Our paint, oil and slurry customers want a 2 inch air-operated double diaphragm pump that wastes less compressed air. I want one with an electronic control that trims the air on every stroke, at least 15% less air per litre than with the control off. It handles oils, white spirit, alkyd paint and slurry with lumps to 5 mm. Call it 300 L/min with the outlet open. It must prime dry from 3 m down and sit stalled against a shut valve for as long as they like. Site air can reach 8.6 bar. There's no electric supply where it stands, vapour may be explosive, and it gets hosed down (IP66). It should run a year between services. If the electronics die, it keeps pumping. If a diaphragm tears, liquid stays out of the electronics.

It drops into existing skids. M12 floor bolts sit 256 mm apart across and 229 front to rear. The suction pipe meets the pump at the front, 48 mm above the floor; the discharge pipe at the rear, 629 mm up. Both pipes are on the middle line, and their port faces are 57 mm from the pump's centre plane. Liquid ports are 2 inch NPT, air inlet and exhaust 1 inch NPT. The bay is 480 wide, 750 deep and 750 high. Two people have to lift it, so 50 kg at most.

We'll build 1,000 a year, for under $1,500 each with tooling spread over five years. We have turning, milling, grinding, welding and a paint line. Within a day's drive there are foundries of every kind, forges, extruders, sheet-metal shops, rubber and plastics moulders, platers, and electronics assemblers. Catalogue parts are fine wherever they fit.

# The design

**What the brief fixes**

The worst pressure is 8.6 bar (0.86 MPa), held indefinitely at stall and applied at every stroke when running. The ports, floor bolts and bay are given. The control has no supply, must not be needed for pumping, and must survive a torn diaphragm.

**Moving 300 L/min inside a 480 mm bay**

1. *Diaphragm and stroke.* The flexing roll is centred on radius 97.5 mm and the stroke is 52 mm, so one stroke moves π × 97.5² × 52 = 1.55 L. 300 L/min then needs 194 strokes a minute. An effective radius of 70 mm would give 0.80 L and 375 strokes, nearly doubling the flexing and valve beats.

2. *Side-by-side chambers on one rod.* The liquid columns stand 157.5 mm either side of centre. With 115 mm flanges the pump is 430 mm wide.

3. *Control box in front, muffler behind.* The box is 120 x 145 x 261 mm. On one end it would make the pump 550 mm wide; on top, at least 788 mm high. In front it hangs 167 mm above the floor, clear of the suction pipe.

4. *Ball valves.* Each 70 mm PTFE ball weighs 390 g and sits on a nitrile seat. Lifting it dry takes 3.8 N / 1,924 mm² = 2 kPa, or 0.2 m of water. A steel ball would take 0.7 m out of the 3 m lift. Four ribs guide the ball and a cast stop limits its lift to 14 mm.

**Carrying up to 43 kN**

5. *Rod.* With no liquid pressure, one diaphragm pulls with 0.86 × π × 97.5² = 25.7 kN. The M16 stud sees 25,700 / 157 = 164 MPa, below the 210 MPa proof stress of even the weakest A2 class. At every stroke that is ±82 MPa, above the roughly 50 MPa a rolled thread endures: the stud, and the rod around it, must be thicker, or its preload shown to relieve it. The 25 mm rod is hardened 420 stainless, ground to run in bronze bushes and U-cups.

6. *End stops.* Nitrile bumpers, 70 mm across and only 4 mm thick, end the stroke. They should give 2 mm at most (to be tested). The pilot pins have 2.5 mm to spare, so they don't become the stop.

7. *Diaphragm.* Between plates and rim there are about 45 mm. At full stroke the straight distance is √(45² + 26²) = 52 mm, so a flat disc would stretch about 15%. A moulded roll supplies the length. Polyester elastomer is meant to carry the pressure without fabric, at no less than 0.86 × 22.5 / 4 = 4.8 MPa, and more near full stroke, where it is drawn flatter; stress, creep and fatigue have to be tested.

8. *Rim joint.* Pressure inside the sealing bead pushes with 0.86 × π × 125.5² = 42.6 kN, or 5.3 kN on each of eight M10 bolts. They are tightened to about 10 kN.

9. *Wetted castings in aluminium A356.* In iron, even 10 kg of them would become 27 kg and take the pump past 50 kg. Stainless would be heavier still, and dearer. Walls are 6 mm. Four 14 mm bars tie each outer chamber across its column opening, with flared roots; I estimate 60 MPa there, to be tested.

10. *One chamber design for both sides.* Cost decides this: turned round, the same outer and inner chambers fit left and right, so each tool makes 2,000 a year instead of two tools making 1,000 each.

**Reversing without electricity**

11. *Air-piloted spool.* In about the last 6 mm of the stroke an inner plate pushes a pin, which shifts a small pilot spool. The pilot sends air to one end of the main spool: 0.86 × 314 mm² = 270 N. Reversing by solenoid would save the pilot, but a dead board would stop the pump.

12. *Main valve.* A 20 mm stainless spool runs in a brass sleeve with 0.03 mm clearance. Its 8 mm centre land matches the 8 mm ports, so at mid-travel supply and exhaust are both just shut.

**Cutting the air off part-way**

13. *Piloted poppet.* A position sensor follows the inner plates. Part-way through the stroke the controller shuts the supply, and the trapped air finishes the work. Shutting off at three quarters leaves out 0.39 L of about 2.2 L, or 18%, since the dead room behind the diaphragm fills too. A direct solenoid on the 20 mm throat would fight about 270 N, so a 0.4 W solenoid only steers line air onto a 40 mm piston. Unpowered, spring and line pressure hold the poppet open.

14. *Pilot air from ahead of the poppet.* The main spool therefore keeps its holding pressure while the supply is cut.

15. *Spring-loaded check valve* between pump and control, against liquid from a torn diaphragm. The pilot feed bypasses it, and with the air off liquid could seep back past the spools, so an 8 mm check cartridge in the adapter guards that feed. The board also has its own sealed room.

16. *Air turbine for power.* The control draws about 0.5 W, or 4.4 kWh a year; at 0.25 kWh/kg a battery would weigh about 18 kg. A 1.5 x 2 mm jet at 0.3 bar drives a small dynamo instead. It uses about 206 m/s × 3 mm² = 37 L/min, against some 4,000 L/min of free air for pumping at full pressure.

**Making 1,000 a year**

- Manifolds and centre housing: sand cast with cores, then milled. They need draft, one parting plane and 2 mm of stock on machined faces.
- Outer chambers, outer plates and valve body: gravity die cast in A356, then machined without heat treatment.
- Inner chambers and valve caps: die cast in A380, with thin even walls.
- Pilot body, adapter, check body, poppet block and cases: milled from 6061 bar and anodised. Their many crossing passages are drilled anyway, and 1,000 a year doesn't repay dies.
- Rod, sleeves, spools, pilot pins and their guides, poppets, screwed caps and inner plates: turned; rod, spools and main sleeve bore ground.
- Diaphragms and spool bumpers injection moulded, seats compression moulded, gaskets die cut.
- Covers: cast in A356 and milled. Sheet plates: laser cut. Springs: coiled. Turbine wheel: milled. Control board: built and varnished by an electronics assembler.
- Bought: balls, bushes, U-cups, O-rings, fasteners, feed check cartridge, sensor, solenoid, regulator, dynamo, breather and muffler.
- Pipe ports: thread-milled to the NPT taper. Straight tapping (NPSC) would be cheaper but isn't the thread asked for, and a taper tap's nose would cut into the main valve's chamber ports behind the exhaust. Pipe is hand-tight after 10 to 11 mm and is sealed with paste.

**Putting it together**

1. Press the bushes into the housing; fit sensor socket, sensor, pins and seals; screw on the inner chambers over their gaskets.
2. Press the feed check cartridge into the adapter. Build the pilot valve and clamp it under the adapter. Build the main valve and bolt it on.
3. Slide in the rod. Clamp each diaphragm between its plates on a stud, with a screw in the inner plate to hold it. On the right, add the bumper, screw the set into the rod and bolt on the outer chamber; then do the left.
4. Add lower balls, seats and suction manifold, then upper seats, balls and discharge manifold.
5. Fit the check valve, the finished control unit, the sensor plug, the muffler and the earth screw. Leak-test.

**Check against the brief**

- Flow of 300 L/min: to be tested. Running very slowly, the pump reverses about 3 mm early at each end and gives 1.4 L a stroke.
- Air saving of 15%, dry priming from 3 m: to be tested.
- Oils, white spirit, alkyd paint: to be tested; the seats and diaphragms need soaking in each.
- Lumps of 5 mm: missed in the chambers. The valves leave 6 mm beside the ball at full lift, but at the end of the stroke the outer plate's hexagon passes a tie bar with 4.7 mm, and the diaphragm comes within about 3.5 mm of the dome. The outer chamber needs a roomier dome and middle tie bars set further apart, until every gap there exceeds 5 mm with the bumpers squeezed their full 2 mm; the added dead volume costs some dry lift. Still to be worked out are the diaphragm's shape under pressure at the end of the stroke, a dome that clears it beside the chamber bolts, and the stress in the moved bars. The model doesn't have this change, and must before release.
- Stall at 8.6 bar: not shown yet; stress at the castings' openings and the rim bolts' preload after creep must be worked out, and castings and joints need a pressure test.
- Pumping with dead electronics: met by layout when power fails; the solenoid is a normally closed one, which vents the poppet's piston when unpowered. A board that fails with the solenoid on would stop the pump; a cut-out for that must be added.
- Torn diaphragm: to be tested. Supply and pilot feed each have a check valve, and the spools must be shown to shift briskly behind the small one. The sensor's rod seal and O-rings must hold liquid back too.
- No electric supply: met by layout; turbine output to be tested.
- Explosive vapour: not proven; the enclosure, and the sensor circuit outside it, need certification. An earth strap under a foot bolt would depend on scraped paint and come off with the bolt, so the suction manifold has its own M6 earth screw and toothed washer, on a machined face masked from the paint. Continuity from there to the anodised control unit must be measured.
- IP66: to be tested. The breather is rated for it, and face seals are squeezed 20 to 25%.
- Floor bolts and port positions: met, with slots 2 × 128 = 256 mm by 2 × 114.5 = 229 mm apart, and port faces 48 and 629 mm up, 57 mm out.
- NPT threads: met. All four ports are thread-milled to the NPT taper; the model draws them plain, like every thread.
- Bay: met, 430 x 668 x 668 mm in 480 x 750 x 750 mm.
- Mass: met, about 41 kg of 50 kg.
- A year between services: not shown yet; the stud's fatigue (point 5) must be settled and diaphragm life tested. Nonstop, 194 a minute makes 102 million strokes; the buyer must give the running hours.
- Cost: not costed; parts, tooling and labour must be priced. Shared chambers, as-cast aluminium and catalogue parts serve it.

Other trade-offs: the turbine bleeds air whenever the line is on, and the rod has no spanner flats. Still open: the control unit hangs on a joint with two rubber gaskets, and the chamber bolts bend slightly as the rims tilt; how far the gaskets slacken their screws, and the bolts' fatigue, must be worked out.

design.py (build123d, millimetres) builds the pieces and their assembly, and ends with product, the parts list, where each made piece names the folder of its shop programs. Its other words: bodies: what moves as one, the first standing still; joins: how the copies of a body hold; joints: a tree, each at 0 in the pose drawn; stops: copies that meet at the end of a range; followers: pushed along until they touch; springs: their two ends; cables: drawn only; order: each copy with the way it comes from, and how far; show: about six seconds of the product at work; comes_out: pulls right out; pushed: stays until it is moved on; bends: pressed aside as the other moves; yearly: how many are made in a year; spec: the ratings, loads, sizes and flows of such a product. Part 1 of 3:

FILE: design.py
"""Air-operated double diaphragm pump, 2 inch, with an electronic air control unit."""
import math
from collections import namedtuple
from functools import cache

from build123d import *


X, Y, Z = Vector(1, 0, 0), Vector(0, 1, 0), Vector(0, 0, 1)
UP = (Align.CENTER, Align.CENTER, Align.MIN)
SIDES = (1, -1)
# kind: drill, flat (square floor), ream, sink or tap (depth is that of the thread); way: into the metal
Holes = namedtuple("Holes", "kind d depth way points pitch", defaults=[0])


def corners(a, b):
    return [(a, b), (-a, b), (-a, -b), (a, -b)]


def polar(r, angle):
    return r * math.cos(math.radians(angle)), r * math.sin(math.radians(angle))


# Casting and sealing
DRAFT = 1.5
SLOPE = math.tan(math.radians(DRAFT))
STOCK, DIE_STOCK = 2, 0.5  # left on machined faces
WALL = 6  # of the wetted castings
GASKET_T, GASKET_FIT = 1.5, 1.25  # free and squeezed
# Ports for 1 NPT and 2 NPT pipe are thread-milled to the NPT taper of 1 in 16 (ASME B1.20.1), and drawn plain at the crests of their mouths,
# 0.8 pitch over the NPT gauge's pitch diameters of 31.46 and 58.33
NPT1, NPT2, NPT_PITCH = 33.2, 60.1, 25.4 / 11.5
PIPE_DRILLS = {NPT1: 29.4, NPT2: 56.4}
GROOVE_W, GROOVE_DEPTH = 3, 1.5  # face groove for a 2 mm cord

# Manifolds
AXIS_Z, SUCTION_Z, DISCHARGE_Z, LOW_JOINT, HIGH_JOINT = 351, 48, 629, 125, 544
COLUMN_X, PORT_Y = 157.5, 57
FLANGE_W, FLANGE_RIDGE, FLANGE_BOLTS = 115, 21, corners(45, 45)
FLANGE_T, NUT_SEAT_D, NUT_SEAT_T = 18, 63, 4  # corners are back-faced for the nuts
NUT_SEATS = corners(59.5, 59.5)
SUCTION_R, SUCTION_BEND, SUCTION_BOSS = 36, 42.5, 79
DISCHARGE_R, DISCHARGE_BEND, DISCHARGE_RUN, DISCHARGE_BOSS, CAGE_R, CAGE_H = 35, 33, 137.5, 76, 48.5, 51
PORT_THREAD, PORT_BORE, PORT_CORE = 20, 58, PIPE_DRILLS[NPT2] - 2 * STOCK
FOOT_X, FOOT_W, FOOT_L, FOOT_T, FOOT_RIB, SLOT_W, SLOT_Y = 128, 60, 254, 10, 15, 13, 114.5
SADDLE_Y, RIB_TIP, RIB_ROOT = 35, 12, 36
EARTH, EARTH_WASHER_T = (FOOT_X + FOOT_W / 2 - 1, -60, 14), 0.7  # the earth screw's face on a foot's rib, masked from the paint
BALL_D, BALL_LIFT, BALL_PLAY, SEATED_PLAY = 70, 14, 1, 2.5  # the guides open toward the seat, for bolt float and core shift
SEAT_D, SEAT_BORE, SEAT_T, SEAT_DEPTH, SEAT_CONE = 103, 46, 14, 12, 5
BALL_Z = SEAT_T - SEAT_DEPTH - SEAT_BORE / 2 - SEAT_CONE + BALL_D / math.sqrt(2)  # over the joint, seated
BALL_STOP = BALL_Z + BALL_D / 2 + BALL_LIFT

# Chambers and diaphragms
HUB_X, INNER_RIM_X, OUTER_RIM_X = 44, 96, 100
RIM_R, RIM_BORE_R = 147.5, 121
RIM_BOLTS = [polar(133.5, 22.5 + 45 * k) for k in range(8)]
RIB_ANGLES = (0, 45, 135, 180, 225, 315)
OUTER_RIM_T, OUTER_BOSS_H, DOME_R, DOME_H, COLUMN_R, BELL_R, BLEND_R = 11, 15.5, 165, 69, 31, 50, 20
COLUMN_H = COLUMN_X - OUTER_RIM_X
BELL_TOP, BELL_FOOT, DRAIN_Y, DRAIN_D, DRAIN_H = -92, -190, -103, 25, 96
TIE_D, TIE_ROOT, TIES = 14, 10, [(s * y, z) for s in SIDES for y, z in ((27, 66), (70, 54))]
HUB_R, HUB_COLLAR, HUB_T, INNER_RIM_T, INNER_BOSS_H, BOWL_R, BOWL_WALL = 70, 2, 8, 7, 12.5, 155, 6
INNER_H = INNER_RIM_X - HUB_X
LUG_R, LUG_Z, LUG_TOP = 13, 27.5, 139
LUG_WALL, LUG_BRIDGE = 4.5, (119.5, 127.5)
STROKE = 52  # 1.6 litres a stroke
BUMPER_T, BUMPER_D, BUMPER_SEAT = 4, 70, 6  # thin, on a hub of the inner plate, so that it gives 2 at most under the full 25 kN
ROD_D, ROD_PLAY, STUD_D, STUD_L, STUD_GRIP = 25, 0.04, 16, 60, 23
ROD_X = HUB_X + HUB_T + BUMPER_T + BUMPER_SEAT + STROKE / 2
PLATE_R, PLATE_T, PLATE_EDGE, HOLDING_R = 78, INNER_RIM_X - ROD_X, 5, 66
OUTER_PLATE_RIM, OUTER_PLATE_T, OUTER_PLATE_H, OUTER_PLATE_AF = 10, 30, 46, 27  # a cone that carries the whole 8.6 bar into the stud as cast
DIAPHRAGM_T, HUB_BEAD_R, HUB_BEAD = OUTER_RIM_X - INNER_RIM_X, 22, 0.5  # only the beads are squeezed
RIM_BEAD_R, RIM_BEAD_W, RIM_BEAD = 125.5, 3, 0.4  # a narrow ring on each face, inside the bolt holes, seals between the bolts too
ROLL_INNER_R, ROLL_OUTER_R, ROLL_H, ROLL_BLEND = PLATE_R + 2, RIM_BORE_R - 6, 15, 10  # wide blends spread the flexing

# Centre housing; its places are (y, z) on the sides and (x, z) at front and rear
HOUSING_X, FRONT_Y, REAR_Y = HUB_X - GASKET_FIT, -73, 72
PAD_W, PAD_H, PAD_R, PAD_DEPTH, DECK_Y = 80, 102, 12, 25, -11
BUSH_D, BUSH_L, CUP_D, CUP_DEPTH = 32, 25, 33, 6
HUB_SCREWS, PAD_SCREWS, VALVE_SCREWS = corners(34, 41), corners(29, 39), corners(34, 58)
PORT_PITCH, SUPPLY_D, GALLERY_W, SIGNAL_D, VENT_D = 16, 14, 17, 4, 6  # air passages
SUPPLIES, GASKET_PORTS = [(0, s * 2 * PORT_PITCH) for s in SIDES], corners(18, 30)  # the gaskets have all four, and work either way round
SIGNALS, PILOT_FEED = GASKET_PORTS[::2], GASKET_PORTS[3]
WORK_SLOT, WORK_DEPTH, WORK_PORT, WORK_D = (28, 9), 30, (50, -12), 16
SENSOR_Z, SENSOR_SLOT, SENSOR_NOSE, SENSOR_ROD = 53, (36, 14), 12, 6
SENSOR_RING, SENSOR_PLACES = HUB_X + 3.5, [(0, s * SENSOR_Z) for s in SIDES]  # the housing's face shuts the hub's spare hole
SOCKET = (31, -17, -64)  # the sensor's connector under the housing
LEAD_WAY = [(-11, SENSOR_Z - 3), (-11, 35), (-29, 14), (-29, -14), (SOCKET[1], -30), (SOCKET[1], -40)]  # its lead's groove leaves 10 of gasket land all along
LEAD_W, LEAD_DEPTH, PLUG_BEND, PLUG_ARM = 3, 9, 15.5, 24
NAME_PLATE, NAME_Y, PLATE_SHEET = (60, 73), 27.5, 0.8

# Pilot valve, all inside
PILOT_Y, PILOT_PITCH, PILOT_T, BARREL_L, BARREL_R = -56, 7, 10, 40, 12
PILOT_SLEEVE_D, PILOT_BORE, PILOT_SLEEVE_L, PILOT_SPOOL_L = 16, 9, 45, 52
PLUNGER_D, PLUNGER_HEAD, PLUNGER_BUSH_D, PLUNGER_BUSH_L, PLUNGER_SEAL = 4, 2, 10, 4.5, 2
PLUNGER_L = ROD_X - STROKE / 2 - (PILOT_SPOOL_L - PILOT_PITCH) / 2 - 0.5  # the bumpers, not the plungers, end the stroke
OVERTRAVEL = 2  # of the pilot spool, for the bumpers' give
POCKET, POCKET_DEPTH = (PILOT_SPOOL_L + PILOT_PITCH + 2 * (PLUNGER_HEAD + OVERTRAVEL), 28), 31
PILOT_BACK = FRONT_Y - GASKET_FIT
BARREL_Y = PILOT_Y - PILOT_BACK
RELIEF_L, RELIEF_DEPTH = 4, 1  # at each port a ramp lets the sleeve's O-rings pass the cross hole uncut
PILOT_TAPS = [(k * PILOT_PITCH - 0.3, z) for k, z in ((0, -3), (1, 5), (-1, 5))]  # feed and the two signals
PILOT_WAYS = [[tap, (end[0], tap[1]), end] for tap, end in zip(PILOT_TAPS, (PILOT_FEED, *SIGNALS))]
WAY_W, WAY_DEPTH = 3, 2.5

# Main air valve, all inside
VALVE_W, VALVE_L, VALVE_BASE, EAR_T, EAR_R, EXHAUST_Y, EXHAUST_BOSS = 50, 160, -26, 25, 9, 44, 53
VALVE_Y = REAR_Y + GASKET_FIT - VALVE_BASE
SLEEVE_D, SLEEVE_L, SPOOL_D, SPOOL_L, SPOOL_PLAY, SLEEVE_PORT = 32, 128, 20, 100, 0.03, 8
SIGNAL_Z = 60.5
VALVE_WAYS = [[(x, z), (x, s * 44), (0, s * SIGNAL_Z)] for s, (x, z) in zip(SIDES, SIGNALS)]
CAP_W, CAP_T, CAP_SCREWS, CAP_RINGS, CAP_SOCKET_D, CAP_SOCKET = 50, 6, corners(18, 18), (5, 11), 23, 16
CAP_SPIGOT = (VALVE_L - SLEEVE_L) / 2
MUFFLER_END = 343

# Adapter and air check valve
ADAPTER_W, ADAPTER_T, ADAPTER_BORE = 89, 21.5, 30
ADAPTER_SLOTS, ADAPTER_SLOT, ADAPTER_DEPTH = [(0, s * 25) for s in SIDES], (30, 20), 16
# Pilot air bypasses poppet and check valve, so that line pressure holds the main spool while the supply is cut
FEED_TAP, FEED_RING = (12, PILOT_FEED[1]), (15, PILOT_FEED[1])
FEED_CHECK_D, FEED_CHECK_L, FEED_CHECK_DEPTH = 8, 12, 12.5  # this feed's own check valve, sunk in the adapter's back
ADAPTER_BACK = PILOT_BACK - PILOT_T - GASKET_FIT
CHECK_L, CHECK_TOP, CHECK_BOTTOM, CHECK_SCREWS = 64, 35, -79, corners(34, 23)
CHECK_Y = ADAPTER_BACK - ADAPTER_T - CHECK_L / 2
CHECK_SEAT_Z, CHECK_LIFT, CHECK_THREAD, CHECK_SPIGOT, CHECK_GUIDE = -21, 8, 33, 26, 24
CHECK_COLLAR, CHECK_HEAD_D, CHECK_HEAD_H, CHECK_FLATS, CHECK_FLAT_H = 4, 37, 31, 32, 18
THROAT_D, THROAT_CONE, LINK_D, LINK_Z = 20, 1.5, 16, 292  # seat bores and the passage between them
CHECK_HEAD, CHECK_STEM = 8, 14
CHECK_TIP = CHECK_SEAT_Z - THROAT_CONE - 1

# Control unit; its pieces stand on their undersides, about the middle of the box
BOX_W, BOX_L, BOX_R = 120, 145, 6.5
BOX_Y = CHECK_Y - CHECK_L / 2 - BOX_L / 2
BLOCK_Z, BLOCK_H, CASE_H, GENERATOR_H, INLET_Z = 277, 105, 38, 26, 317
BLOCK_TOP, CASE_Z = BLOCK_Z + BLOCK_H, BLOCK_Z - CASE_H
GENERATOR_Z, INLET_H = CASE_Z - GENERATOR_H, INLET_Z - BLOCK_Z
COVER_T, COVER_H, CROWN, CROWN_R, COVER_WALL, COVER_SCREWS = 23, 46, (109, 134), 30, 5, corners(51, 64)
LABEL = (82, 68)
MOUNT, RECESS_R, RECESS_DEPTH = (35, 25), 11, 18
MOUNT_BOLTS = [(x, INLET_H + z) for x, z in corners(*MOUNT)]
RATING_PLATE, RATING_H, WARNING_PLATE, WARNING_H, PLATE_INSET = (89, 54), 75, (39, 19), 92.5, 4.5
CASE_SCREWS, GENERATOR_SCREWS = corners(45.5, 37), corners(45.5, 18)
POPPET_Y, POPPET_SEAT_H, POPPET_FLOOR, POPPET_LIFT, PISTON_D, PISTON_DEPTH, GUIDE_D = 22, 27, 6, 6, 40, 22, 32
POPPET_TIP = POPPET_SEAT_H - THROAT_CONE - 1 + POPPET_LIFT
POPPET_L = BLOCK_H + GASKET_FIT - POPPET_TIP
PISTON_RING, GUIDE_RING = POPPET_L - 7, 42
REGULATOR_Y, REGULATOR_D, REGULATOR_DEPTH, BLEED_D = -40, 38, 10, 5
BLEED, WIRE_HOLE, WIRE_D = (-15, REGULATOR_Y), (-18, 56), 10
DUCTS = [BLEED, (-45.5, 0)]  # the second leads the solenoid's spent air from the top cover to the breather, past the board's sealed room
PISTON_VENT, UNDERCUT_D, UNDERCUT_T = (0, 53), 38, 4  # the piston's underside breathes into the top cover
UNDERCUT = (0, PISTON_VENT[1] + 2.5 - UNDERCUT_D / 2, BLOCK_H - PISTON_DEPTH)
LID, LID_Y, LID_T = (64, 68), 15, 8  # solenoid plate
LID_SCREWS = [(x, LID_Y + y) for x, y in corners(25, 27)]
SOLENOID_PORTS, SOLENOID_SCREWS = [(0, -10), (0, 7)], [(4, -16), (-4, 13)]
SWITCH_H, LAMP_X, GLAND_X, GLAND_H, CAP_AF, CAP_HEAD, CAP_THREAD = 26.5, 22, 22, 13, 22, 9, 16
CASE_FLOOR, LEDGE_H, SWITCH_DEPTH, CAP_L = 4, 16, 16, 10
BUTTON_L = SWITCH_DEPTH - 1.5  # a gloved finger reaches it
BOARD, BOARD_Y, BOARD_T, BOARD_HOLES = (72, 64), 10, 1.6, corners(32, 26)
PLUGS = {"dynamo": (22, 24), "solenoid": (12, 24), "sensor": (-18, 24), "switch": (-2, -27), "lamp": (-22, -27)}  # first pads on the board
WHEEL_D, WHEEL_T, WHEEL_GAP, BUCKETS, BUCKET_D, SHAFT_D = 48, 6, 0.5, 16, 6, 3
# At 0.3 bar the jet gives about 2.1 mNm: 60 mA at 5500 rpm, for a load of 45 mA at most
TURBINE_D, TURBINE_DEPTH, NOZZLE, NOZZLE_W, NOZZLE_DEPTH = 50, 8, [BLEED, (-22, -6)], 1.5, 2
DYNAMO_D, DYNAMO_BASE, DYNAMO_L, DYNAMO_SCREWS = 32, 5, 16, [polar(11, 120 * k) for k in range(3)]
DYNAMO_PLATE, DYNAMO_PLATE_Y, DYNAMO_PLATE_T = (72, 86), -7, 2
DYNAMO_PLATE_SCREWS = [(x, DYNAMO_PLATE_Y + y) for x, y in corners(30, 37)]
BREATHER_Y, BREATHER_D, BREATHER_L, BREATHER_AF, BREATHER_HEAD = -41, 22, 12, 27, 5  # its head seats inside the cover
SEAL_CORD = 2


def on(axis, level, places):
    """Points on the face that lies square to an axis, from their other two coordinates."""
    return [(*p[:"xyz".index(axis)], level, *p["xyz".index(axis):]) for p in places]


def drilled_d(row):
    return PIPE_DRILLS.get(row.d, row.d - row.pitch)


def drilled_depth(row):
    return row.depth + 2.5 * row.pitch


def lead_in(d, way, point):
    """A chamfer at a bore's mouth, for the seal that is pushed in."""
    return Holes("sink", d + 2, 0, way, [point])


def holes(rows):
    """The rooms that drills and taps leave."""
    rooms = []
    for row in rows:
        r, core = row.d / 2, drilled_d(row) / 2
        if row.kind == "tap":
            edge = [(r, 0), (r, row.depth), (core, row.depth), (core, drilled_depth(row))]
        else:
            edge = [(r, 0), (0, r)] if row.kind == "sink" else [(r, 0), (r, row.depth)]
        room = turned(edge)
        rooms += [Plane(point, z_dir=row.way).location * room for point in row.points]
    return rooms


def turned(outside, bore=0):
    """A round body from its outline (r, z), with a plain bore."""
    ends = [(bore / 2, z) for r, z in (outside[-1], outside[0]) if r != bore / 2]
    with BuildPart() as body:
        with BuildSketch(Plane.XZ):
            Polygon(*outside, *ends, align=None)
        revolve(axis=Axis.Z)
    return body.part


def grooves(rows):
    """The rings that a grooving tool takes out: (floor diameter, middle, width)."""
    return [turned([(d / 2 + 15, z - w / 2), (d / 2 + 15, z + w / 2)], d) for d, z, w in rows]


def channel(points, width):
    """A milled channel along straight runs."""
    with BuildSketch() as sketch:
        for a, b in zip(points, points[1:]):
            SlotCenterPoint((Vector(a) + Vector(b)) / 2, b, width)
    return sketch.sketch


def rounded(size, r, at=(0, 0)):
    with BuildSketch() as sketch:
        with Locations(at):
            RectangleRounded(*size, r)
    return sketch.sketch


def facing(plane):
    """All that a face mill takes off above a plane."""
    return plane.location * Solid.make_box(600, 600, 10, Plane((-300, -300, 0)))


def front(y):
    return Plane.XZ.offset(-y)


# ---------------------------------------------------------------- liquid side
def flange(neck):
    """A square flange as cast: its joint face at z = 0, parted at y = 0."""
    half, lean = FLANGE_W / 2, FLANGE_W / 2 * SLOPE
    with BuildPart() as part:
        with BuildSketch(Plane.XY.offset(-2 * STOCK)) as plan:
            Polygon(*[p for k in range(4) for p in (polar(half, 90 * k), polar((half - lean) * math.sqrt(2), 90 * k + 45))], align=None)
            fillet(plan.vertices().sort_by(lambda v: -math.hypot(v.X, v.Y))[:4], 11)
        extrude(amount=FLANGE_RIDGE + 2 * STOCK + 1)
        with BuildSketch(Plane.YZ):
            w, drop = half + 1, (half + 1) * SLOPE
            Polygon((-w, -STOCK), (0, -STOCK - drop), (w, -STOCK), (w, FLANGE_RIDGE - drop), (0, FLANGE_RIDGE), (-w, FLANGE_RIDGE - drop), align=None)
        extrude(amount=FLANGE_W, both=True, mode=Mode.INTERSECT)
        Cylinder(neck, FLANGE_RIDGE + 6, align=UP)
        fillet([e for e in part.edges() if e.geom_type == GeomType.ELLIPSE and abs(math.hypot((e @ 0.5).X, (e @ 0.5).Y) - neck) < 0.1], 3)
    return part.part


def flange_cuts(place, seat):
    """Joint face, bolt holes, nut seats and, under a ball, the seat's counterbore."""
    rows = [Holes("drill", 11, FLANGE_RIDGE + 2, Z, on("z", 0, FLANGE_BOLTS)), Holes("flat", NUT_SEAT_D, NUT_SEAT_T, Z, on("z", FLANGE_T, NUT_SEATS)),
            Holes("flat", 1.5 * FLANGE_W, 3 * STOCK, -Z, [(0, 0, 0)])] + seat * [Holes("flat", SEAT_D, SEAT_DEPTH, Z, [(0, 0, 0)])]
    return [place.location * room for room in holes(rows)]


def seat_room():
    """The cored start of a seat's counterbore, which runs out of the flange."""
    return turned([(SEAT_D / 2 - STOCK, -3 * STOCK), (SEAT_D / 2 - STOCK, SEAT_DEPTH - STOCK)])


def ball_guides(place):
    """Four ribs keep the ball over its seat."""
    r = BALL_D / 2
    with BuildPart() as part:
        with BuildSketch(Plane.XZ):
            Polygon((r + SEATED_PLAY, 4), (r + 13, 4), (r + 13, CAGE_H), (r + BALL_PLAY, CAGE_H), (r + BALL_PLAY, BALL_Z + BALL_LIFT - 3), (r + SEATED_PLAY, BALL_Z), align=None)
        extrude(amount=4, both=True)
        with BuildSketch():
            Polygon((r, -2.4), (r + 13, -3.5), (r + 13, 3.5), (r, 2.4), align=None)
        extrude(amount=CAGE_H, mode=Mode.INTERSECT)
    return [place.location * Rot(0, 0, 90 * k) * part.part for k in range(4)]


def pipe(r, run, bend, rise):
    """A pipe along x with an elbow at each end, up if rise is 1 and down if it is -1."""
    with BuildPart() as part:
        with BuildSketch(Plane.YZ.offset(run)):
            Circle(r)
            with Locations((0, rise * (bend + 9))):
                Rectangle(3 * r, 20, mode=Mode.SUBTRACT)  # what lies inside a tight elbow
        revolve(axis=Axis((run, 0, rise * bend), -rise * Y), revolution_arc=90)
        mirror(about=Plane.YZ)
        Cylinder(r, 2 * run, rotation=(0, 90, 0))
    return part.part


def port_boss(d, way):
    return Plane((0, 0, 0), z_dir=way).location * turned([(d / 2 + PORT_Y * SLOPE / 2 - 3 * SLOPE, 0), (d / 2 - PORT_Y * SLOPE / 2, PORT_Y + STOCK)])


def port_room(way):
    step = PORT_Y - PORT_THREAD - STOCK
    return Plane((0, 0, 0), z_dir=way).location * turned([(PORT_BORE / 2, 0), (PORT_BORE / 2, step), (PORT_CORE / 2, step), (PORT_CORE / 2, PORT_Y + 3 * STOCK)])


def port_thread(way):
    return Holes("tap", NPT2, PORT_THREAD, -way, [way * PORT_Y], NPT_PITCH)


def port_cuts(way):
    return holes([port_thread(way), Holes("flat", 90, 3 * STOCK, way, [way * PORT_Y])])


SUCTION_FLANGES = [Plane((s * COLUMN_X, 0, LOW_JOINT - SUCTION_Z), X, -Z) for s in SIDES]
DISCHARGE_FLANGES = [Plane((s * COLUMN_X, 0, HIGH_JOINT - DISCHARGE_Z), X, Z) for s in SIDES]
CHAMBER_FLANGES = [Plane((0, HIGH_JOINT - AXIS_Z, COLUMN_H), X, -Y), Plane((0, LOW_JOINT - AXIS_Z, COLUMN_H), X, Y)]

def foot():
    """One foot as cast, its sole at z = 0: a saddle under the elbow and a ribbed toe each way."""
    half, end, lean, run = FOOT_W / 2, FOOT_L / 2, FOOT_L / 2 * SLOPE, COLUMN_X - SUCTION_BEND - FOOT_X
    with BuildPart() as part:
        with BuildSketch(Plane.YZ) as side:
            Polygon((0, -0.8 * STOCK - lean), (end, -0.8 * STOCK), (end, RIB_TIP), (SADDLE_Y, RIB_ROOT), (SADDLE_Y, SUCTION_Z + SUCTION_BEND), (0, SUCTION_Z + SUCTION_BEND), align=None)
            fillet(side.vertices().sort_by_distance((SADDLE_Y, RIB_ROOT, 0))[0], 10)
        extrude(amount=FOOT_W, both=True)
        with BuildSketch(Plane.XY.offset(-10)):
            Polygon((-half - lean / 2, 0), (half + lean / 2, 0), (half - lean / 2, end), (lean / 2 - half, end), align=None)
        extrude(amount=LOW_JOINT, mode=Mode.INTERSECT)
        fillet([e for e in part.edges() if e.length > FOOT_W and e.center().Z > RIB_TIP and e.center().Y > SADDLE_Y + 10 and abs(e.center().X) > FOOT_RIB], 3)  # the ribs' backs
        with BuildSketch(Plane.XZ) as elbow:  # the saddle ends on the pipe's centre line
            with Locations((run - FOOT_W + SUCTION_BEND, SUCTION_Z + FOOT_W)):
                Rectangle(2 * FOOT_W, 2 * FOOT_W)
            fillet(elbow.vertices().group_by(Axis.X)[-1].sort_by(Axis.Y)[0], SUCTION_BEND - 1)
        extrude(amount=SADDLE_Y + 1, both=True, mode=Mode.SUBTRACT)
        for y, grow in ((SADDLE_Y - 1, 0), (end + 1, (end + 2 - SADDLE_Y) * SLOPE)):  # the trough between the ribs
            with BuildSketch(front(y)):
                with Locations((0, FOOT_T + (end - SADDLE_Y) * SLOPE - grow)):
                    RectangleRounded(FOOT_W - 2 * FOOT_RIB - 4 + 2 * grow, 40 + 2 * grow, 4, align=(Align.CENTER, Align.MIN))
        loft(ruled=True, mode=Mode.SUBTRACT)
        mirror(about=Plane.XZ)
    return part.part


@cache
def suction_body():
    with BuildPart() as part:
        add(pipe(SUCTION_R, COLUMN_X - SUCTION_BEND, SUCTION_BEND, 1))
        with Locations(*[(s * COLUMN_X, 0, SUCTION_BEND) for s in SIDES]):
            Cylinder(SUCTION_R, 12, align=UP)
        add([place.location * flange(SUCTION_R) for place in SUCTION_FLANGES])
        add(port_boss(SUCTION_BOSS, -Y))
        add([Rot(0, 0, turn) * Pos(FOOT_X, 0, -SUCTION_Z) * foot() for turn in (0, 180)])
    return part.part


@cache
def suction_room():
    with BuildPart() as part:
        add(pipe(SUCTION_R - WALL, COLUMN_X - SUCTION_BEND, SUCTION_BEND, 1))
        with Locations(*[(s * COLUMN_X, 0, SUCTION_BEND) for s in SIDES]):
            Cylinder(SUCTION_R - WALL, LOW_JOINT - SUCTION_Z - SUCTION_BEND, align=UP)
        add([place.location * seat_room() for place in SUCTION_FLANGES])
        add(port_room(-Y))
    return part.part


@cache
def saddle_rooms():
    """Each saddle is hollow from below."""
    with BuildPart() as part:
        with BuildSketch(Plane.XY.offset(-SUCTION_Z - 3 * STOCK)):
            with Locations(*[(s * FOOT_X, 0) for s in SIDES]):
                RectangleRounded(FOOT_W - 2 * WALL + 2, 2 * (SADDLE_Y - WALL), 6)
        extrude(amount=SUCTION_Z + 3 * STOCK, taper=DRAFT)
        add(pipe(SUCTION_R, COLUMN_X - SUCTION_BEND, SUCTION_BEND, 1), mode=Mode.SUBTRACT)
    return part.part


def foot_slots():
    return [[(x, y), (x, math.copysign(FOOT_L / 2 + SLOT_W, y))] for x, y in corners(FOOT_X, SLOT_Y)]


EARTH_HOLES = [Holes("flat", 16, 4, X, [Vector(EARTH) - SUCTION_Z * Z]), Holes("tap", 6, 10, -X, [Vector(EARTH) - SUCTION_Z * Z], 1)]


def make_suction_manifold():
    with BuildPart() as part:
        add(suction_body())
        add([suction_room(), saddle_rooms()], mode=Mode.SUBTRACT)
        add([cut for place in SUCTION_FLANGES for cut in flange_cuts(place, True)] + port_cuts(-Y) + holes(EARTH_HOLES), mode=Mode.SUBTRACT)
        add(facing(Plane((0, 0, -SUCTION_Z), X, -Z)), mode=Mode.SUBTRACT)
        with BuildSketch(Plane.XY.offset(-SUCTION_Z)):
            add([channel(slot, SLOT_W) for slot in foot_slots()])
        extrude(amount=FOOT_T + 4, mode=Mode.SUBTRACT)
    return part.part


def cage(r, start):
    """The dome over a discharge ball."""
    with BuildPart() as part:
        with BuildSketch(Plane.XZ):
            with BuildLine():
                Polyline((0, CAGE_H + r), (0, start), (r, start), (r, CAGE_H))
                RadiusArc((r, CAGE_H), (0, CAGE_H + r), -r)
            make_face()
        revolve(axis=Axis.Z)
    return Rot(0, 0, 90) * part.part


@cache
def discharge_body():
    with BuildPart() as part:
        add(pipe(DISCHARGE_R, DISCHARGE_RUN, DISCHARGE_BEND, -1))
        add([place.location * cage(CAGE_R, FLANGE_RIDGE + 6) for place in DISCHARGE_FLANGES])
        add([place.location * flange(CAGE_R) for place in DISCHARGE_FLANGES])
        add(port_boss(DISCHARGE_BOSS, Y))
    return part.part


@cache
def discharge_room():
    with BuildPart() as part:
        add(pipe(DISCHARGE_R - WALL, DISCHARGE_RUN, DISCHARGE_BEND, -1))
        add([place.location * cage(CAGE_R - WALL, -3 * STOCK) for place in DISCHARGE_FLANGES])
        add(port_room(Y))
        add([guide for place in DISCHARGE_FLANGES for guide in ball_guides(place)], mode=Mode.SUBTRACT)
        with BuildSketch(Plane.XZ):  # a fin stops each ball
            with Locations(*[(s * (COLUMN_X + 20), HIGH_JOINT + BALL_STOP - DISCHARGE_Z) for s in SIDES]):
                RectangleRounded(60, 60, 6, align=(Align.CENTER, Align.MIN))
        extrude(amount=WALL / 2, both=True, mode=Mode.SUBTRACT)
    return part.part


def make_discharge_manifold():
    with BuildPart() as part:
        add(discharge_body())
        add(discharge_room(), mode=Mode.SUBTRACT)
        add([cut for place in DISCHARGE_FLANGES for cut in flange_cuts(place, False)] + port_cuts(Y), mode=Mode.SUBTRACT)
    return part.part


def rim_cone():
    """The outer chamber's rim and webs end on this cone."""
    return turned([(RIM_R - 20 * SLOPE, -10), (RIM_R + 100 * SLOPE, 110)])


def bell(shrink):
    """The outline (radius, y) of the bell round the suction ball."""
    a, c = Vector(BELL_R - shrink, BELL_FOOT), Vector(COLUMN_R - 0.5 - shrink, BELL_TOP)
    with BuildSketch() as sketch:
        with BuildLine():
            swell = TangentArc(a, (a.X - 9.5, -141), tangent=(0, 1))
            TangentArc(swell @ 1, c, tangent=swell % 1)
            Polyline(c, (0, c.Y), (0, a.Y - 12), (a.X, a.Y - 12), a)
        make_face()
    return sketch.sketch


def rib(points, width):
    """A rib with a round back, on an outline (r, z) whose first side is the back."""
    a, b = Vector(points[0][0], 0, points[0][1]), Vector(points[1][0], 0, points[1][1])
    deep = points[2][1] - points[1][1]
    with BuildPart() as part:
        with BuildSketch(Plane(a, Y, X)) as section:
            Polygon((-width / 2, 0), (width / 2, 0), (width / 2 + 0.05 * abs(deep), deep), (-width / 2 - 0.05 * abs(deep), deep), align=None)
            fillet([v for v in section.vertices() if abs(v.Y) < 0.01], 0.4 * width)
        extrude(amount=(b - a).length, dir=(b - a).normalized())
    return part.part


@cache
def outer_chamber_body():
    axis = Axis((0, 0, COLUMN_H), Y)
    with BuildPart() as part:
        with BuildSketch(Plane.XZ):  # dome
            with BuildLine():
                edge = (math.sqrt(DOME_R**2 - (DOME_R - DOME_H - 8) ** 2), -8)
                RadiusArc((0, DOME_H), edge, DOME_R)
                Polyline(edge, (0, -8), (0, DOME_H))
            make_face()
        revolve(axis=Axis.Z)
        with BuildSketch(Plane.XZ):  # column on its web
            with BuildLine():
                x, z = polar(COLUMN_R, DRAFT)
                base = x + (COLUMN_H + z + 8) * SLOPE
                Polyline((x, COLUMN_H + z), (base, -8), (-base, -8), (-x, COLUMN_H + z))
                ThreePointArc((-x, COLUMN_H + z), (0, COLUMN_H + COLUMN_R), (x, COLUMN_H + z))
            make_face()
        extrude(amount=RIM_R + 15, both=True)
        dome = part.faces().filter_by(lambda f: f.geom_type in (GeomType.SPHERE, GeomType.REVOLUTION))
        fillet([e for e in dome.edges() if abs((e @ 0.5).X) < COLUMN_R + 3 and (e @ 0.5).Z > -7], BLEND_R)
        split(bisect_by=Plane.XY.offset(OUTER_RIM_T - 1))
        for z in (OUTER_RIM_T - 1, COLUMN_H):  # web under the bell
            with BuildSketch(Plane.XY.offset(z)):
                add(bell(-(COLUMN_H - z) * SLOPE - 0.2))
                mirror(about=Plane.YZ)
        loft(ruled=True)
        add(rim_cone(), mode=Mode.INTERSECT)
        with BuildSketch(Plane.XY.offset(COLUMN_H)):
            add(bell(0))
        revolve(axis=axis)
        with Locations(front(RIM_R - 10) * Pos(0, COLUMN_H)):
            Cylinder(COLUMN_R, HIGH_JOINT - AXIS_Z - RIM_R - 10, align=(Align.CENTER, Align.CENTER, Align.MAX))
        add([place.location * flange(neck) for place, neck in zip(CHAMBER_FLANGES, (COLUMN_R, BELL_R))])
        with BuildSketch(Plane.XZ) as rim:
            r = math.sqrt(DOME_R**2 - (DOME_R - DOME_H + OUTER_RIM_T) ** 2)
            Polygon((0, -STOCK), (RIM_R - (10 + STOCK) * SLOPE, -STOCK), (RIM_R + (OUTER_RIM_T - 10) * SLOPE, OUTER_RIM_T), (r + 10, OUTER_RIM_T), (r + 7, OUTER_RIM_T + 2.5), (0, OUTER_RIM_T + 2.5), align=None)
        revolve(axis=Axis.Z)
        add([Rot(0, 0, angle) * rib([(135, OUTER_RIM_T + 3), (88, 44), (88, 28)], 5) for angle in RIB_ANGLES])
        with Locations(*on("z", OUTER_BOSS_H, RIM_BOLTS)):
            Cone(12.5, 14.5, 40, align=UP, mode=Mode.SUBTRACT)  # room for the spanner
        with Locations(*on("z", 2, RIM_BOLTS)):
            Cone(13.4, 12.7, OUTER_BOSS_H - 2, align=UP)
        with Locations((0, DRAIN_Y, COLUMN_H)):
            Cone(DRAIN_D / 2 + 2, DRAIN_D / 2, DRAIN_H - COLUMN_H, align=UP)
        fillet(part.edges().filter_by(lambda e: abs(e.center().Z - DRAIN_H) < 0.01 and e.geom_type == GeomType.CIRCLE and abs(e.radius - DRAIN_D / 2) < 0.01), 2)
    return part.part


@cache
def dome_room():
    r = DOME_R - WALL
    with BuildPart() as part:
        with BuildSketch(Plane.XZ):
            with BuildLine():
                knee = (RIM_BORE_R - 1, math.sqrt(r**2 - (RIM_BORE_R - 1) ** 2) + DOME_H - DOME_R)
                RadiusArc((0, DOME_H - WALL), knee, r)
                RadiusArc(knee, (RIM_BORE_R + 4, -STOCK), -10)
                Polyline((RIM_BORE_R + 4, -STOCK), (0, -STOCK), (0, DOME_H - WALL))
            make_face()
        revolve(axis=Axis.Z)
    return part.part


def tie_bar():
    """It ties the dome across the column's opening, and flares into both walls."""
    r, end = TIE_D / 2, COLUMN_R - WALL + 1
    with BuildPart() as part:
        with BuildSketch(Plane.XZ):
            Rectangle(2 * end, r + TIE_ROOT, align=(Align.CENTER, Align.MIN))
            with Locations((0, r + TIE_ROOT)):
                SlotOverall(2 * end, 2 * TIE_ROOT, mode=Mode.SUBTRACT)
        revolve(axis=Axis.X)
    return part.part


@cache
def column_room():
    top, bottom = CHAMBER_FLANGES
    with BuildPart() as part:
        with BuildSketch(Plane.XY.offset(COLUMN_H)):
            add(bell(WALL))
            with Locations((0, BELL_TOP - 10)):
                Rectangle(COLUMN_R - WALL, top.origin.Y - BELL_TOP + 10, align=Align.MIN)
            with Locations((0, BELL_FOOT)):
                Rectangle(BELL_R - WALL, BELL_FOOT - bottom.origin.Y + 3 * STOCK, align=(Align.MIN, Align.MAX))
        revolve(axis=Axis((0, 0, COLUMN_H), Y))
        add(top.location * seat_room())
        add(ball_guides(bottom), mode=Mode.SUBTRACT)
        with BuildSketch(Plane.XY.offset(COLUMN_H)):  # the column opens into the dome
            SlotOverall(2 * RIM_BORE_R - 10, 2 * (COLUMN_R - WALL) - 4, rotation=90)
        extrude(amount=8 - COLUMN_H, taper=-DRAFT)
        with BuildSketch(Plane.XY.offset(COLUMN_H)):  # its web is hollow
            RectangleRounded(2 * (COLUMN_R - WALL) - 1, 2 * (RIM_R - WALL) - 4, 5)
        extrude(amount=OUTER_RIM_T - 2 - COLUMN_H, taper=DRAFT)
        with BuildSketch(Plane.YZ):
            with Locations((bottom.origin.Y + BALL_STOP, COLUMN_H)):  # a rib stops the ball
                SlotOverall(22, 10, align=(Align.MIN, Align.CENTER))
        extrude(amount=BELL_R, both=True, mode=Mode.SUBTRACT)
        with Locations(*on("x", 0, TIES)):
            add(tie_bar(), mode=Mode.SUBTRACT)
    return part.part


OUTER_CHAMBER_HOLES = [Holes("drill", 11, OUTER_BOSS_H, Z, on("z", 0, RIM_BOLTS))]


def make_outer_chamber():
    with BuildPart() as part:
        add(outer_chamber_body())
        add(dome_room(), mode=Mode.SUBTRACT)
        add(column_room(), mode=Mode.SUBTRACT)
        split(bisect_by=Plane.XY)
        add(flange_cuts(CHAMBER_FLANGES[0], True) + flange_cuts(CHAMBER_FLANGES[1], False) + holes(OUTER_CHAMBER_HOLES), mode=Mode.SUBTRACT)
    return part.part


def make_ball():
    with BuildPart() as part:
        Sphere(BALL_D / 2)
    return part.part


def make_seat():
    with BuildPart() as part:
        Cylinder(SEAT_D / 2, SEAT_T, align=UP)
        Hole(SEAT_BORE / 2)
        chamfer(part.edges().group_by(Axis.Z)[-1].sort_by(SortBy.RADIUS)[0], SEAT_CONE)
    return part.part


def make_diaphragm():
    """Polyester elastomer of 40 Shore D, which bears 8.6 bar without a fabric ply."""
    bore, edge, half = STUD_D / 2 + 0.25, RIM_R - 1, DIAPHRAGM_T / 2
    with BuildPart() as part:
        with BuildSketch(Plane.XZ) as section:
            with BuildLine():
                for s in SIDES:
                    z, hub, rim = s * half, s * (half + HUB_BEAD), s * (half + RIM_BEAD)
                    a, b = (ROLL_INNER_R - 0.7 * s, z), (ROLL_OUTER_R + 0.7 * s, z)
                    c, d = (RIM_BEAD_R - RIM_BEAD_W / 2, z), (RIM_BEAD_R + RIM_BEAD_W / 2, z)
                    Polyline((bore, 0), (bore, hub), (HUB_BEAD_R, hub), (HUB_BEAD_R + 1, z), a)
                    ThreePointArc(a, ((a[0] + b[0]) / 2, ROLL_H + 0.8 * z), b)
                    Line(b, c)
                    ThreePointArc(c, (RIM_BEAD_R, rim), d)
                    Polyline(d, (edge, z), (edge, 0))
            make_face()
            fillet([v for v in section.vertices() if PLATE_R < v.X < RIM_BORE_R], ROLL_BLEND)
        revolve(axis=Axis.Z)
        with Locations(*RIM_BOLTS):
            Hole(5.5)
    return part.part


ROD_OUTLINE = [(ROD_D / 2 - 1.1, -ROD_X), (ROD_D / 2 - ROD_PLAY / 2, 3 - ROD_X), (ROD_D / 2 - ROD_PLAY / 2, ROD_X - 3), (ROD_D / 2 - 1.1, ROD_X)]
ROD_HOLES = [Holes("tap", STUD_D, 29, -s * Z, [(0, 0, s * ROD_X)], 2) for s in SIDES]


def make_rod():
    with BuildPart() as part:
        add(turned(ROD_OUTLINE))
        add(holes(ROD_HOLES), mode=Mode.SUBTRACT)
    return part.part


ROD_SOCKET = Holes("flat", ROD_D + 0.2, BUMPER_SEAT, Z, [(0, 0, -BUMPER_SEAT)])
HOLDING_HOLE = Holes("tap", 6, PLATE_T + 2, Z, [(HOLDING_R, 0, 0)], 1)  # for a screw that holds the plate while the diaphragm is clamped; outside the circles of plunger and sensor


def make_inner_plate():
    with BuildPart() as part:
        Cylinder(PLATE_R, PLATE_T, align=UP)
        fillet(part.edges().sort_by(Axis.Z)[-1], PLATE_EDGE)
        with Locations((0, 0, -BUMPER_SEAT)):
            Cylinder(BUMPER_D / 2, BUMPER_SEAT, align=UP)
        Hole(STUD_D / 2)
        add(holes([ROD_SOCKET, HOLDING_HOLE]), mode=Mode.SUBTRACT)
    return part.part


OUTER_PLATE_THREAD = Holes("tap", STUD_D, STUD_GRIP + 1, Z, [(0, 0, 0)], 2)


def outer_plate_casting():
    rim, flat = OUTER_PLATE_RIM, PLATE_R - PLATE_EDGE
    with BuildPart() as part:
        with BuildSketch(Plane.XZ) as section:
            edge, root = (PLATE_R - rim * SLOPE, 0), (20, OUTER_PLATE_T)
            Polygon((0, -1), (flat - 2, -1), (flat - 1, 0), edge, (PLATE_R, rim), (flat, rim), (flat - 3, rim - 2), root, (12, OUTER_PLATE_T + 7), (0, OUTER_PLATE_T + 7), align=None)
            fillet(section.vertices().sort_by_distance((*edge, 0))[0], PLATE_EDGE)
            fillet([section.vertices().sort_by_distance((*at, 0))[0] for at in (root, (flat - 3, rim - 2))], 4)
        revolve(axis=Axis.Z)
        with BuildSketch(Plane.XY.offset(OUTER_PLATE_T)):
            RegularPolygon(OUTER_PLATE_AF / 2, 6, major_radius=False)
        extrude(amount=OUTER_PLATE_H - OUTER_PLATE_T, taper=DRAFT)
    return part.part


def make_outer_plate():
    with BuildPart() as part:
        add(outer_plate_casting())
        split(bisect_by=Plane.XY)
        add(holes([OUTER_PLATE_THREAD]), mode=Mode.SUBTRACT)
    return part.part


def make_rod_bumper():
    with BuildPart() as part:
        Cylinder(BUMPER_D / 2, BUMPER_T, align=UP)
        Hole(ROD_D / 2 - 0.25)
    return part.part


# ---------------------------------------------------------------- air side
HUB_OPENINGS = [(ROD_D + 1, [(0, 0)]), (11, HUB_SCREWS), (WORK_D, [WORK_PORT]), (PLUNGER_D + 1, [(PILOT_Y, 0)])]
INNER_CHAMBER_HOLES = [*(Holes("drill", d, HUB_T + 1, -Z, on("z", HUB_T, places)) for d, places in HUB_OPENINGS),
                       Holes("ream", SENSOR_NOSE, HUB_T + 1, Z, on("z", 0, SENSOR_PLACES)), *(lead_in(SENSOR_NOSE, Z, at) for at in on("z", 0, SENSOR_PLACES)),
                       Holes("sink", 22.4, 0, -Z, on("z", HUB_T, HUB_SCREWS)), Holes("drill", 11, INNER_BOSS_H + 1, -Z, on("z", INNER_H, RIM_BOLTS))]


def bowl(r, low, high):
    """The slice of the inner chamber's sphere between two levels."""
    centre = math.sqrt(BOWL_R**2 - HUB_R**2)
    return [(math.sqrt(r**2 - (centre - z) ** 2), z) for z in (low, high)]


def lug(r, top):
    """The boss for a leak detector at top and bottom; it is hollow from inside."""
    with BuildPart() as part:
        with BuildSketch(front(top + 2)):
            with BuildLine():
                x, z = polar(r, 3)
                face = INNER_H + DIE_STOCK
                base = x + (face - LUG_Z + z) * math.tan(math.radians(3))
                Polyline((x, LUG_Z - z), (base, face), (-base, face), (-x, LUG_Z - z))
                ThreePointArc((-x, LUG_Z - z), (0, LUG_Z - r), (x, LUG_Z - z))
            make_face()
        extrude(amount=top - HUB_R)
        split(bisect_by=Plane((0, top, LUG_Z), X, (0, -1, 2 * SLOPE)))
        fillet([e for e in part.faces().sort_by(Axis.Y)[-1].edges() if e.center().Z < INNER_H], 1.5)
    return [part.part, Rot(0, 0, 180) * part.part]


def lug_bridge():
    """It crosses each lug's hollow, so that the diaphragm's rolling edge and inner clamping land run all round."""
    (inner, outer), top = LUG_BRIDGE, INNER_H + 1
    return turned([(outer + top * SLOPE, 0), (outer, top)]) - turned([(inner - top * SLOPE, 0), (inner, top)])


@cache
def inner_chamber_casting():
    back, face = INNER_H - INNER_RIM_T, INNER_H + DIE_STOCK
    with BuildPart() as part:
        with BuildSketch(Plane.XZ) as section:
            with BuildLine():
                a, b = bowl(BOWL_R, HUB_COLLAR, back - 1)
                RadiusArc(a, b, -BOWL_R)
                Polyline(b, (b[0] + 13, back - 1), (b[0] + 14, back), (RIM_R - INNER_RIM_T * SLOPE, back), (RIM_R, face), (0, face), (0, -DIE_STOCK), (a[0] - 0.2, -DIE_STOCK), a)
            make_face()
            fillet(section.vertices().sort_by_distance((*a, 0))[0], 3)
            fillet(section.vertices().sort_by_distance((*b, 0))[0], 6)
            fillet(section.vertices().sort_by_distance((RIM_R, back, 0))[0], 2)
        revolve(axis=Axis.Z)
        add([Rot(0, 0, angle) * rib([(134, back - 1.5), (90, 11), (90, 19.5)], 4) for angle in RIB_ANGLES])
        add(lug(LUG_R, LUG_TOP))
        with Locations(*on("z", INNER_H - INNER_BOSS_H, RIM_BOLTS)):
            Cone(11.5, 12.5, INNER_BOSS_H - 3, align=UP)
        with BuildSketch(Plane.XZ) as hollow:
            with BuildLine():
                a, b = bowl(BOWL_R - BOWL_WALL, HUB_T, face)
                RadiusArc(a, b, BOWL_WALL - BOWL_R)
                Polyline(b, (b[0] + 5, face), (b[0] + 5, face + 1), (0, face + 1), (0, HUB_T), a)
            make_face()
            fillet(hollow.vertices().sort_by_distance((*a, 0))[0], 10)
            fillet(hollow.vertices().sort_by_distance((*b, 0))[0], 5)  # the diaphragm rolls over this edge
        revolve(axis=Axis.Z, mode=Mode.SUBTRACT)
        add([room - lug_bridge() for room in lug(LUG_R - LUG_WALL, LUG_TOP - LUG_WALL)], mode=Mode.SUBTRACT)
        with Locations((0, 0, 2)):  # a spreader faces the sprue
            Cone(10, ROD_D / 2 - 1, HUB_T - 2, align=UP, mode=Mode.SUBTRACT)
        with Locations(*on("z", INNER_H - INNER_BOSS_H, RIM_BOLTS)):
            Cone(4.7, 5.2, INNER_BOSS_H + DIE_STOCK, align=UP, mode=Mode.SUBTRACT)
    return part.part

def make_inner_chamber():
    with BuildPart() as part:
        add(inner_chamber_casting())
        add([facing(Plane.XY.offset(INNER_H)), facing(-Plane.XY), *holes(INNER_CHAMBER_HOLES)], mode=Mode.SUBTRACT)
    return part.part

def make_chamber_gasket():
    """The work port is punched twice, so that it works either face up."""
    with BuildPart() as part:
        with BuildSketch():
            Circle(HUB_R)
            for d, places in [*HUB_OPENINGS, (WORK_D, [(WORK_PORT[0], -WORK_PORT[1])]), (SENSOR_NOSE + 0.5, SENSOR_PLACES)]:
                with Locations(*places):
                    Circle(d / 2, mode=Mode.SUBTRACT)
        extrude(amount=GASKET_T)
    return part.part


def plate_screws(size):
    return corners(size[0] / 2 - PLATE_INSET, size[1] / 2 - PLATE_INSET)


NAME_SCREWS = [(x, NAME_Y + y) for x, y in plate_screws(NAME_PLATE)]
HALF_WAY = (REAR_Y - FRONT_Y) / 2 + 1
HOUSING_HOLES = [
    Holes("ream", BUSH_D, 2 * HOUSING_X, -X, [(HOUSING_X, 0, 0)]),
    *(row for s in SIDES for row in (
        Holes("ream", CUP_D, CUP_DEPTH, -s * X, [(s * HOUSING_X, 0, 0)]), lead_in(CUP_D, -s * X, (s * HOUSING_X, 0, 0)),
        Holes("tap", 10, 24, -s * X, on("x", s * HOUSING_X, HUB_SCREWS), 1.5),
        Holes("flat", WORK_D, HOUSING_X - 6, -s * X, [(s * HOUSING_X, WORK_PORT[0], s * WORK_PORT[1])]),
        Holes("drill", PLUNGER_D + 0.5, HOUSING_X - POCKET[0] / 2 + 1, -s * X, [(s * HOUSING_X, PILOT_Y, 0)]),
        Holes("flat", PLUNGER_BUSH_D, PLUNGER_BUSH_L, -s * X, [(s * HOUSING_X, PILOT_Y, 0)]),
        Holes("flat", PLUNGER_D + 2.4, PLUNGER_BUSH_L + PLUNGER_SEAL, -s * X, [(s * HOUSING_X, PILOT_Y, 0)]))),
    *(row for y, way in ((FRONT_Y, Y), (REAR_Y, -Y)) for row in (
        Holes("drill", SUPPLY_D, 45, way, on("y", y, SUPPLIES)),
        Holes("drill", VENT_D + 0.5, HALF_WAY, way, on("y", y, SIGNALS)),
        Holes("drill", VENT_D, abs(y) - BUSH_D / 2 + 2, way, [(0, y, 0)]))),
    Holes("tap", 8, 22, Y, on("y", FRONT_Y, PAD_SCREWS), 1.25),
    Holes("tap", 8, 21, -Y, on("y", REAR_Y, VALVE_SCREWS), 1.25),
    Holes("tap", 3, 6, -Z, on("z", HUB_R, NAME_SCREWS), 0.5),
    Holes("flat", 19, 8, Z, [Vector(SOCKET) - 8 * Z]), Holes("tap", 10, 14, Z, [SOCKET], 0.75), Holes("drill", 9, 44, Z, [SOCKET])]


@cache
def housing_casting():
    with BuildPart() as part:
        for x, fat in ((0, HOUSING_X * SLOPE), (HOUSING_X + STOCK, 0)):
            with BuildSketch(Plane.YZ.offset(x)) as outline:
                r = HUB_R - 0.5 + fat
                Circle(r)
                with Locations((DECK_Y - fat, -40)):
                    Rectangle(REAR_Y + STOCK + 2 * fat - DECK_Y, 40 + HUB_R + STOCK + fat, align=Align.MIN)
                with Locations((15, -r - 1)):
                    Rectangle(REAR_Y + STOCK + fat - 15, r, align=Align.MIN)
                with Locations((FRONT_Y - STOCK - fat, 0)):
                    Rectangle(50, PAD_H + 2 * STOCK + 2 * fat, align=(Align.MIN, Align.CENTER))
        loft(ruled=True)
        mirror(about=Plane.YZ)
    return part.part


@cache
def galleries():
    """The cored supply passages over and under the rod."""
    with BuildPart() as part:
        with BuildSketch(Plane.YZ) as sketch:
            Polygon((63, 0), (63, 61), (-12, 61), (-46, 43), (-64, 43), (-64, 0), align=None)
            mirror(about=Plane.XZ)
            with Locations((FRONT_Y, 0), (REAR_Y, 0)):
                Rectangle(2 * (POCKET_DEPTH + WALL), 54, mode=Mode.SUBTRACT)
            with Locations((0, SENSOR_Z + 10)):
                Rectangle(SENSOR_SLOT[0] + 2 * WALL, SENSOR_SLOT[1] + 2 * WALL + 20, mode=Mode.SUBTRACT)
            Rectangle(2 * HUB_R, VENT_D + 2 * WALL, mode=Mode.SUBTRACT)
            Circle(BUSH_D / 2 + WALL, mode=Mode.SUBTRACT)
            fillet(sketch.vertices(), 3)
        extrude(amount=GALLERY_W / 2, both=True)
    return part.part


def pad_outline(width):
    return rounded((width, PAD_H), PAD_R)


def make_centre_housing():
    with BuildPart() as part:
        add(housing_casting())
        add(galleries(), mode=Mode.SUBTRACT)
        add([facing(Plane(way * at, z_dir=way)) for way, at in ((X, HOUSING_X), (-X, HOUSING_X), (Y, REAR_Y), (-Y, -FRONT_Y), (Z, HUB_R))], mode=Mode.SUBTRACT)
        with BuildSketch(front(FRONT_Y)):
            Rectangle(2 * PAD_W, 2 * PAD_H)
            add(pad_outline(ADAPTER_W), mode=Mode.SUBTRACT)
        extrude(amount=-PAD_DEPTH, mode=Mode.SUBTRACT)
        with BuildSketch(front(FRONT_Y)):
            RectangleRounded(*POCKET, 6.5)
        extrude(amount=-POCKET_DEPTH, mode=Mode.SUBTRACT)
        with BuildSketch(front(REAR_Y)):
            with Locations(*[(0, s * PORT_PITCH) for s in SIDES]):
                SlotOverall(*WORK_SLOT)
        extrude(amount=WORK_DEPTH, mode=Mode.SUBTRACT)
        with BuildSketch(Plane.YZ):
            with Locations((0, SENSOR_Z)):
                SlotOverall(*SENSOR_SLOT)
        extrude(amount=HOUSING_X, both=True, mode=Mode.SUBTRACT)
        with BuildSketch(Plane.YZ.offset(HOUSING_X)):
            add(channel(LEAD_WAY, LEAD_W))
        extrude(amount=-LEAD_DEPTH, mode=Mode.SUBTRACT)
        add(holes(HOUSING_HOLES), mode=Mode.SUBTRACT)
    return part.part


def plate(size, places):
    with BuildPart() as part:
        with BuildSketch():
            RectangleRounded(*size, 3)
            with Locations(*places):
                Circle(1.7, mode=Mode.SUBTRACT)
        extrude(amount=PLATE_SHEET)
    return part.part


WARNING_SCREWS = [(s * (WARNING_PLATE[0] / 2 - PLATE_INSET), 0) for s in SIDES]


def make_name_plate():
    return plate(NAME_PLATE, plate_screws(NAME_PLATE))


def make_rating_plate():
    return plate(RATING_PLATE, plate_screws(RATING_PLATE))


def make_warning_plate():
    return plate(WARNING_PLATE, WARNING_SCREWS)


PLUNGER_BUSH_R, PLUNGER_BORE = PLUNGER_BUSH_D / 2 - 0.025, PLUNGER_D + 0.1  # the inner chamber shuts the bush in
PLUNGER_OUTLINE = [(4, 0), (4, PLUNGER_HEAD), (PLUNGER_D / 2 - 0.025, PLUNGER_HEAD), (PLUNGER_D / 2 - 0.025, PLUNGER_L - 0.8), (PLUNGER_D / 2 - 0.5, PLUNGER_L)]


def make_plunger():
    return turned(PLUNGER_OUTLINE)


def make_plunger_bush():
    with BuildPart() as part:
        Cylinder(PLUNGER_BUSH_R, PLUNGER_BUSH_L, align=UP)
        Hole(PLUNGER_BORE / 2)
    return part.part


PILOT_PORTS = [k * PILOT_PITCH for k in range(-2, 3)]
PILOT_BODY_HOLES = [
    Holes("drill", 9, PILOT_T, Y, on("y", -PILOT_T, PAD_SCREWS)), Holes("drill", SUPPLY_D, PILOT_T, Y, on("y", -PILOT_T, SUPPLIES)),
    Holes("drill", SIGNAL_D, PILOT_T, Y, on("y", -PILOT_T, SIGNALS)),
    Holes("drill", WAY_W, PILOT_T + BARREL_Y - 4, Y, on("y", -PILOT_T, PILOT_TAPS)),
    Holes("drill", WAY_W, BARREL_R - 6, -Y, [(s * 2 * PILOT_PITCH - 0.3, BARREL_Y + BARREL_R, 0) for s in SIDES]),
    Holes("ream", PILOT_SLEEVE_D, BARREL_L, -X, [(BARREL_L / 2, BARREL_Y, 0)]), lead_in(PILOT_SLEEVE_D, X, (-BARREL_L / 2, BARREL_Y, 0))]


def make_pilot_body():
    with BuildPart() as part:
        with BuildSketch(Plane.XZ):
            add(pad_outline(PAD_W))
        extrude(amount=PILOT_T)
        with BuildSketch(Plane.XZ):
            Rectangle(BARREL_L, 2 * BARREL_R)
        extrude(amount=-BARREL_Y - BARREL_R)
        with BuildSketch(front(-PILOT_T)):
            add([channel(way, WAY_W) for way in PILOT_WAYS])
        extrude(amount=-WAY_DEPTH, mode=Mode.SUBTRACT)
        add(holes(PILOT_BODY_HOLES), mode=Mode.SUBTRACT)
        with Locations(*[Plane((x, BARREL_Y, 0), z_dir=X) for x in PILOT_PORTS]):
            Cone(PILOT_SLEEVE_D / 2 + RELIEF_DEPTH, PILOT_SLEEVE_D / 2, RELIEF_L, mode=Mode.SUBTRACT)
    return part.part


PILOT_RINGS = [(k + 0.5) * PILOT_PITCH for k in range(-3, 3)]
PILOT_SLEEVE_OUTLINE = [(10, -PILOT_SLEEVE_L / 2), (10, -BARREL_L / 2), (PILOT_SLEEVE_D / 2 - 0.03, -BARREL_L / 2), (PILOT_SLEEVE_D / 2 - 0.03, PILOT_SLEEVE_L / 2)]
PILOT_SLEEVE_GROOVES = [*((13.6, z, 2) for z in PILOT_RINGS), *((13, z, 3) for z in PILOT_PORTS), (15.2, BARREL_L / 2 + 0.55, 1.1)]
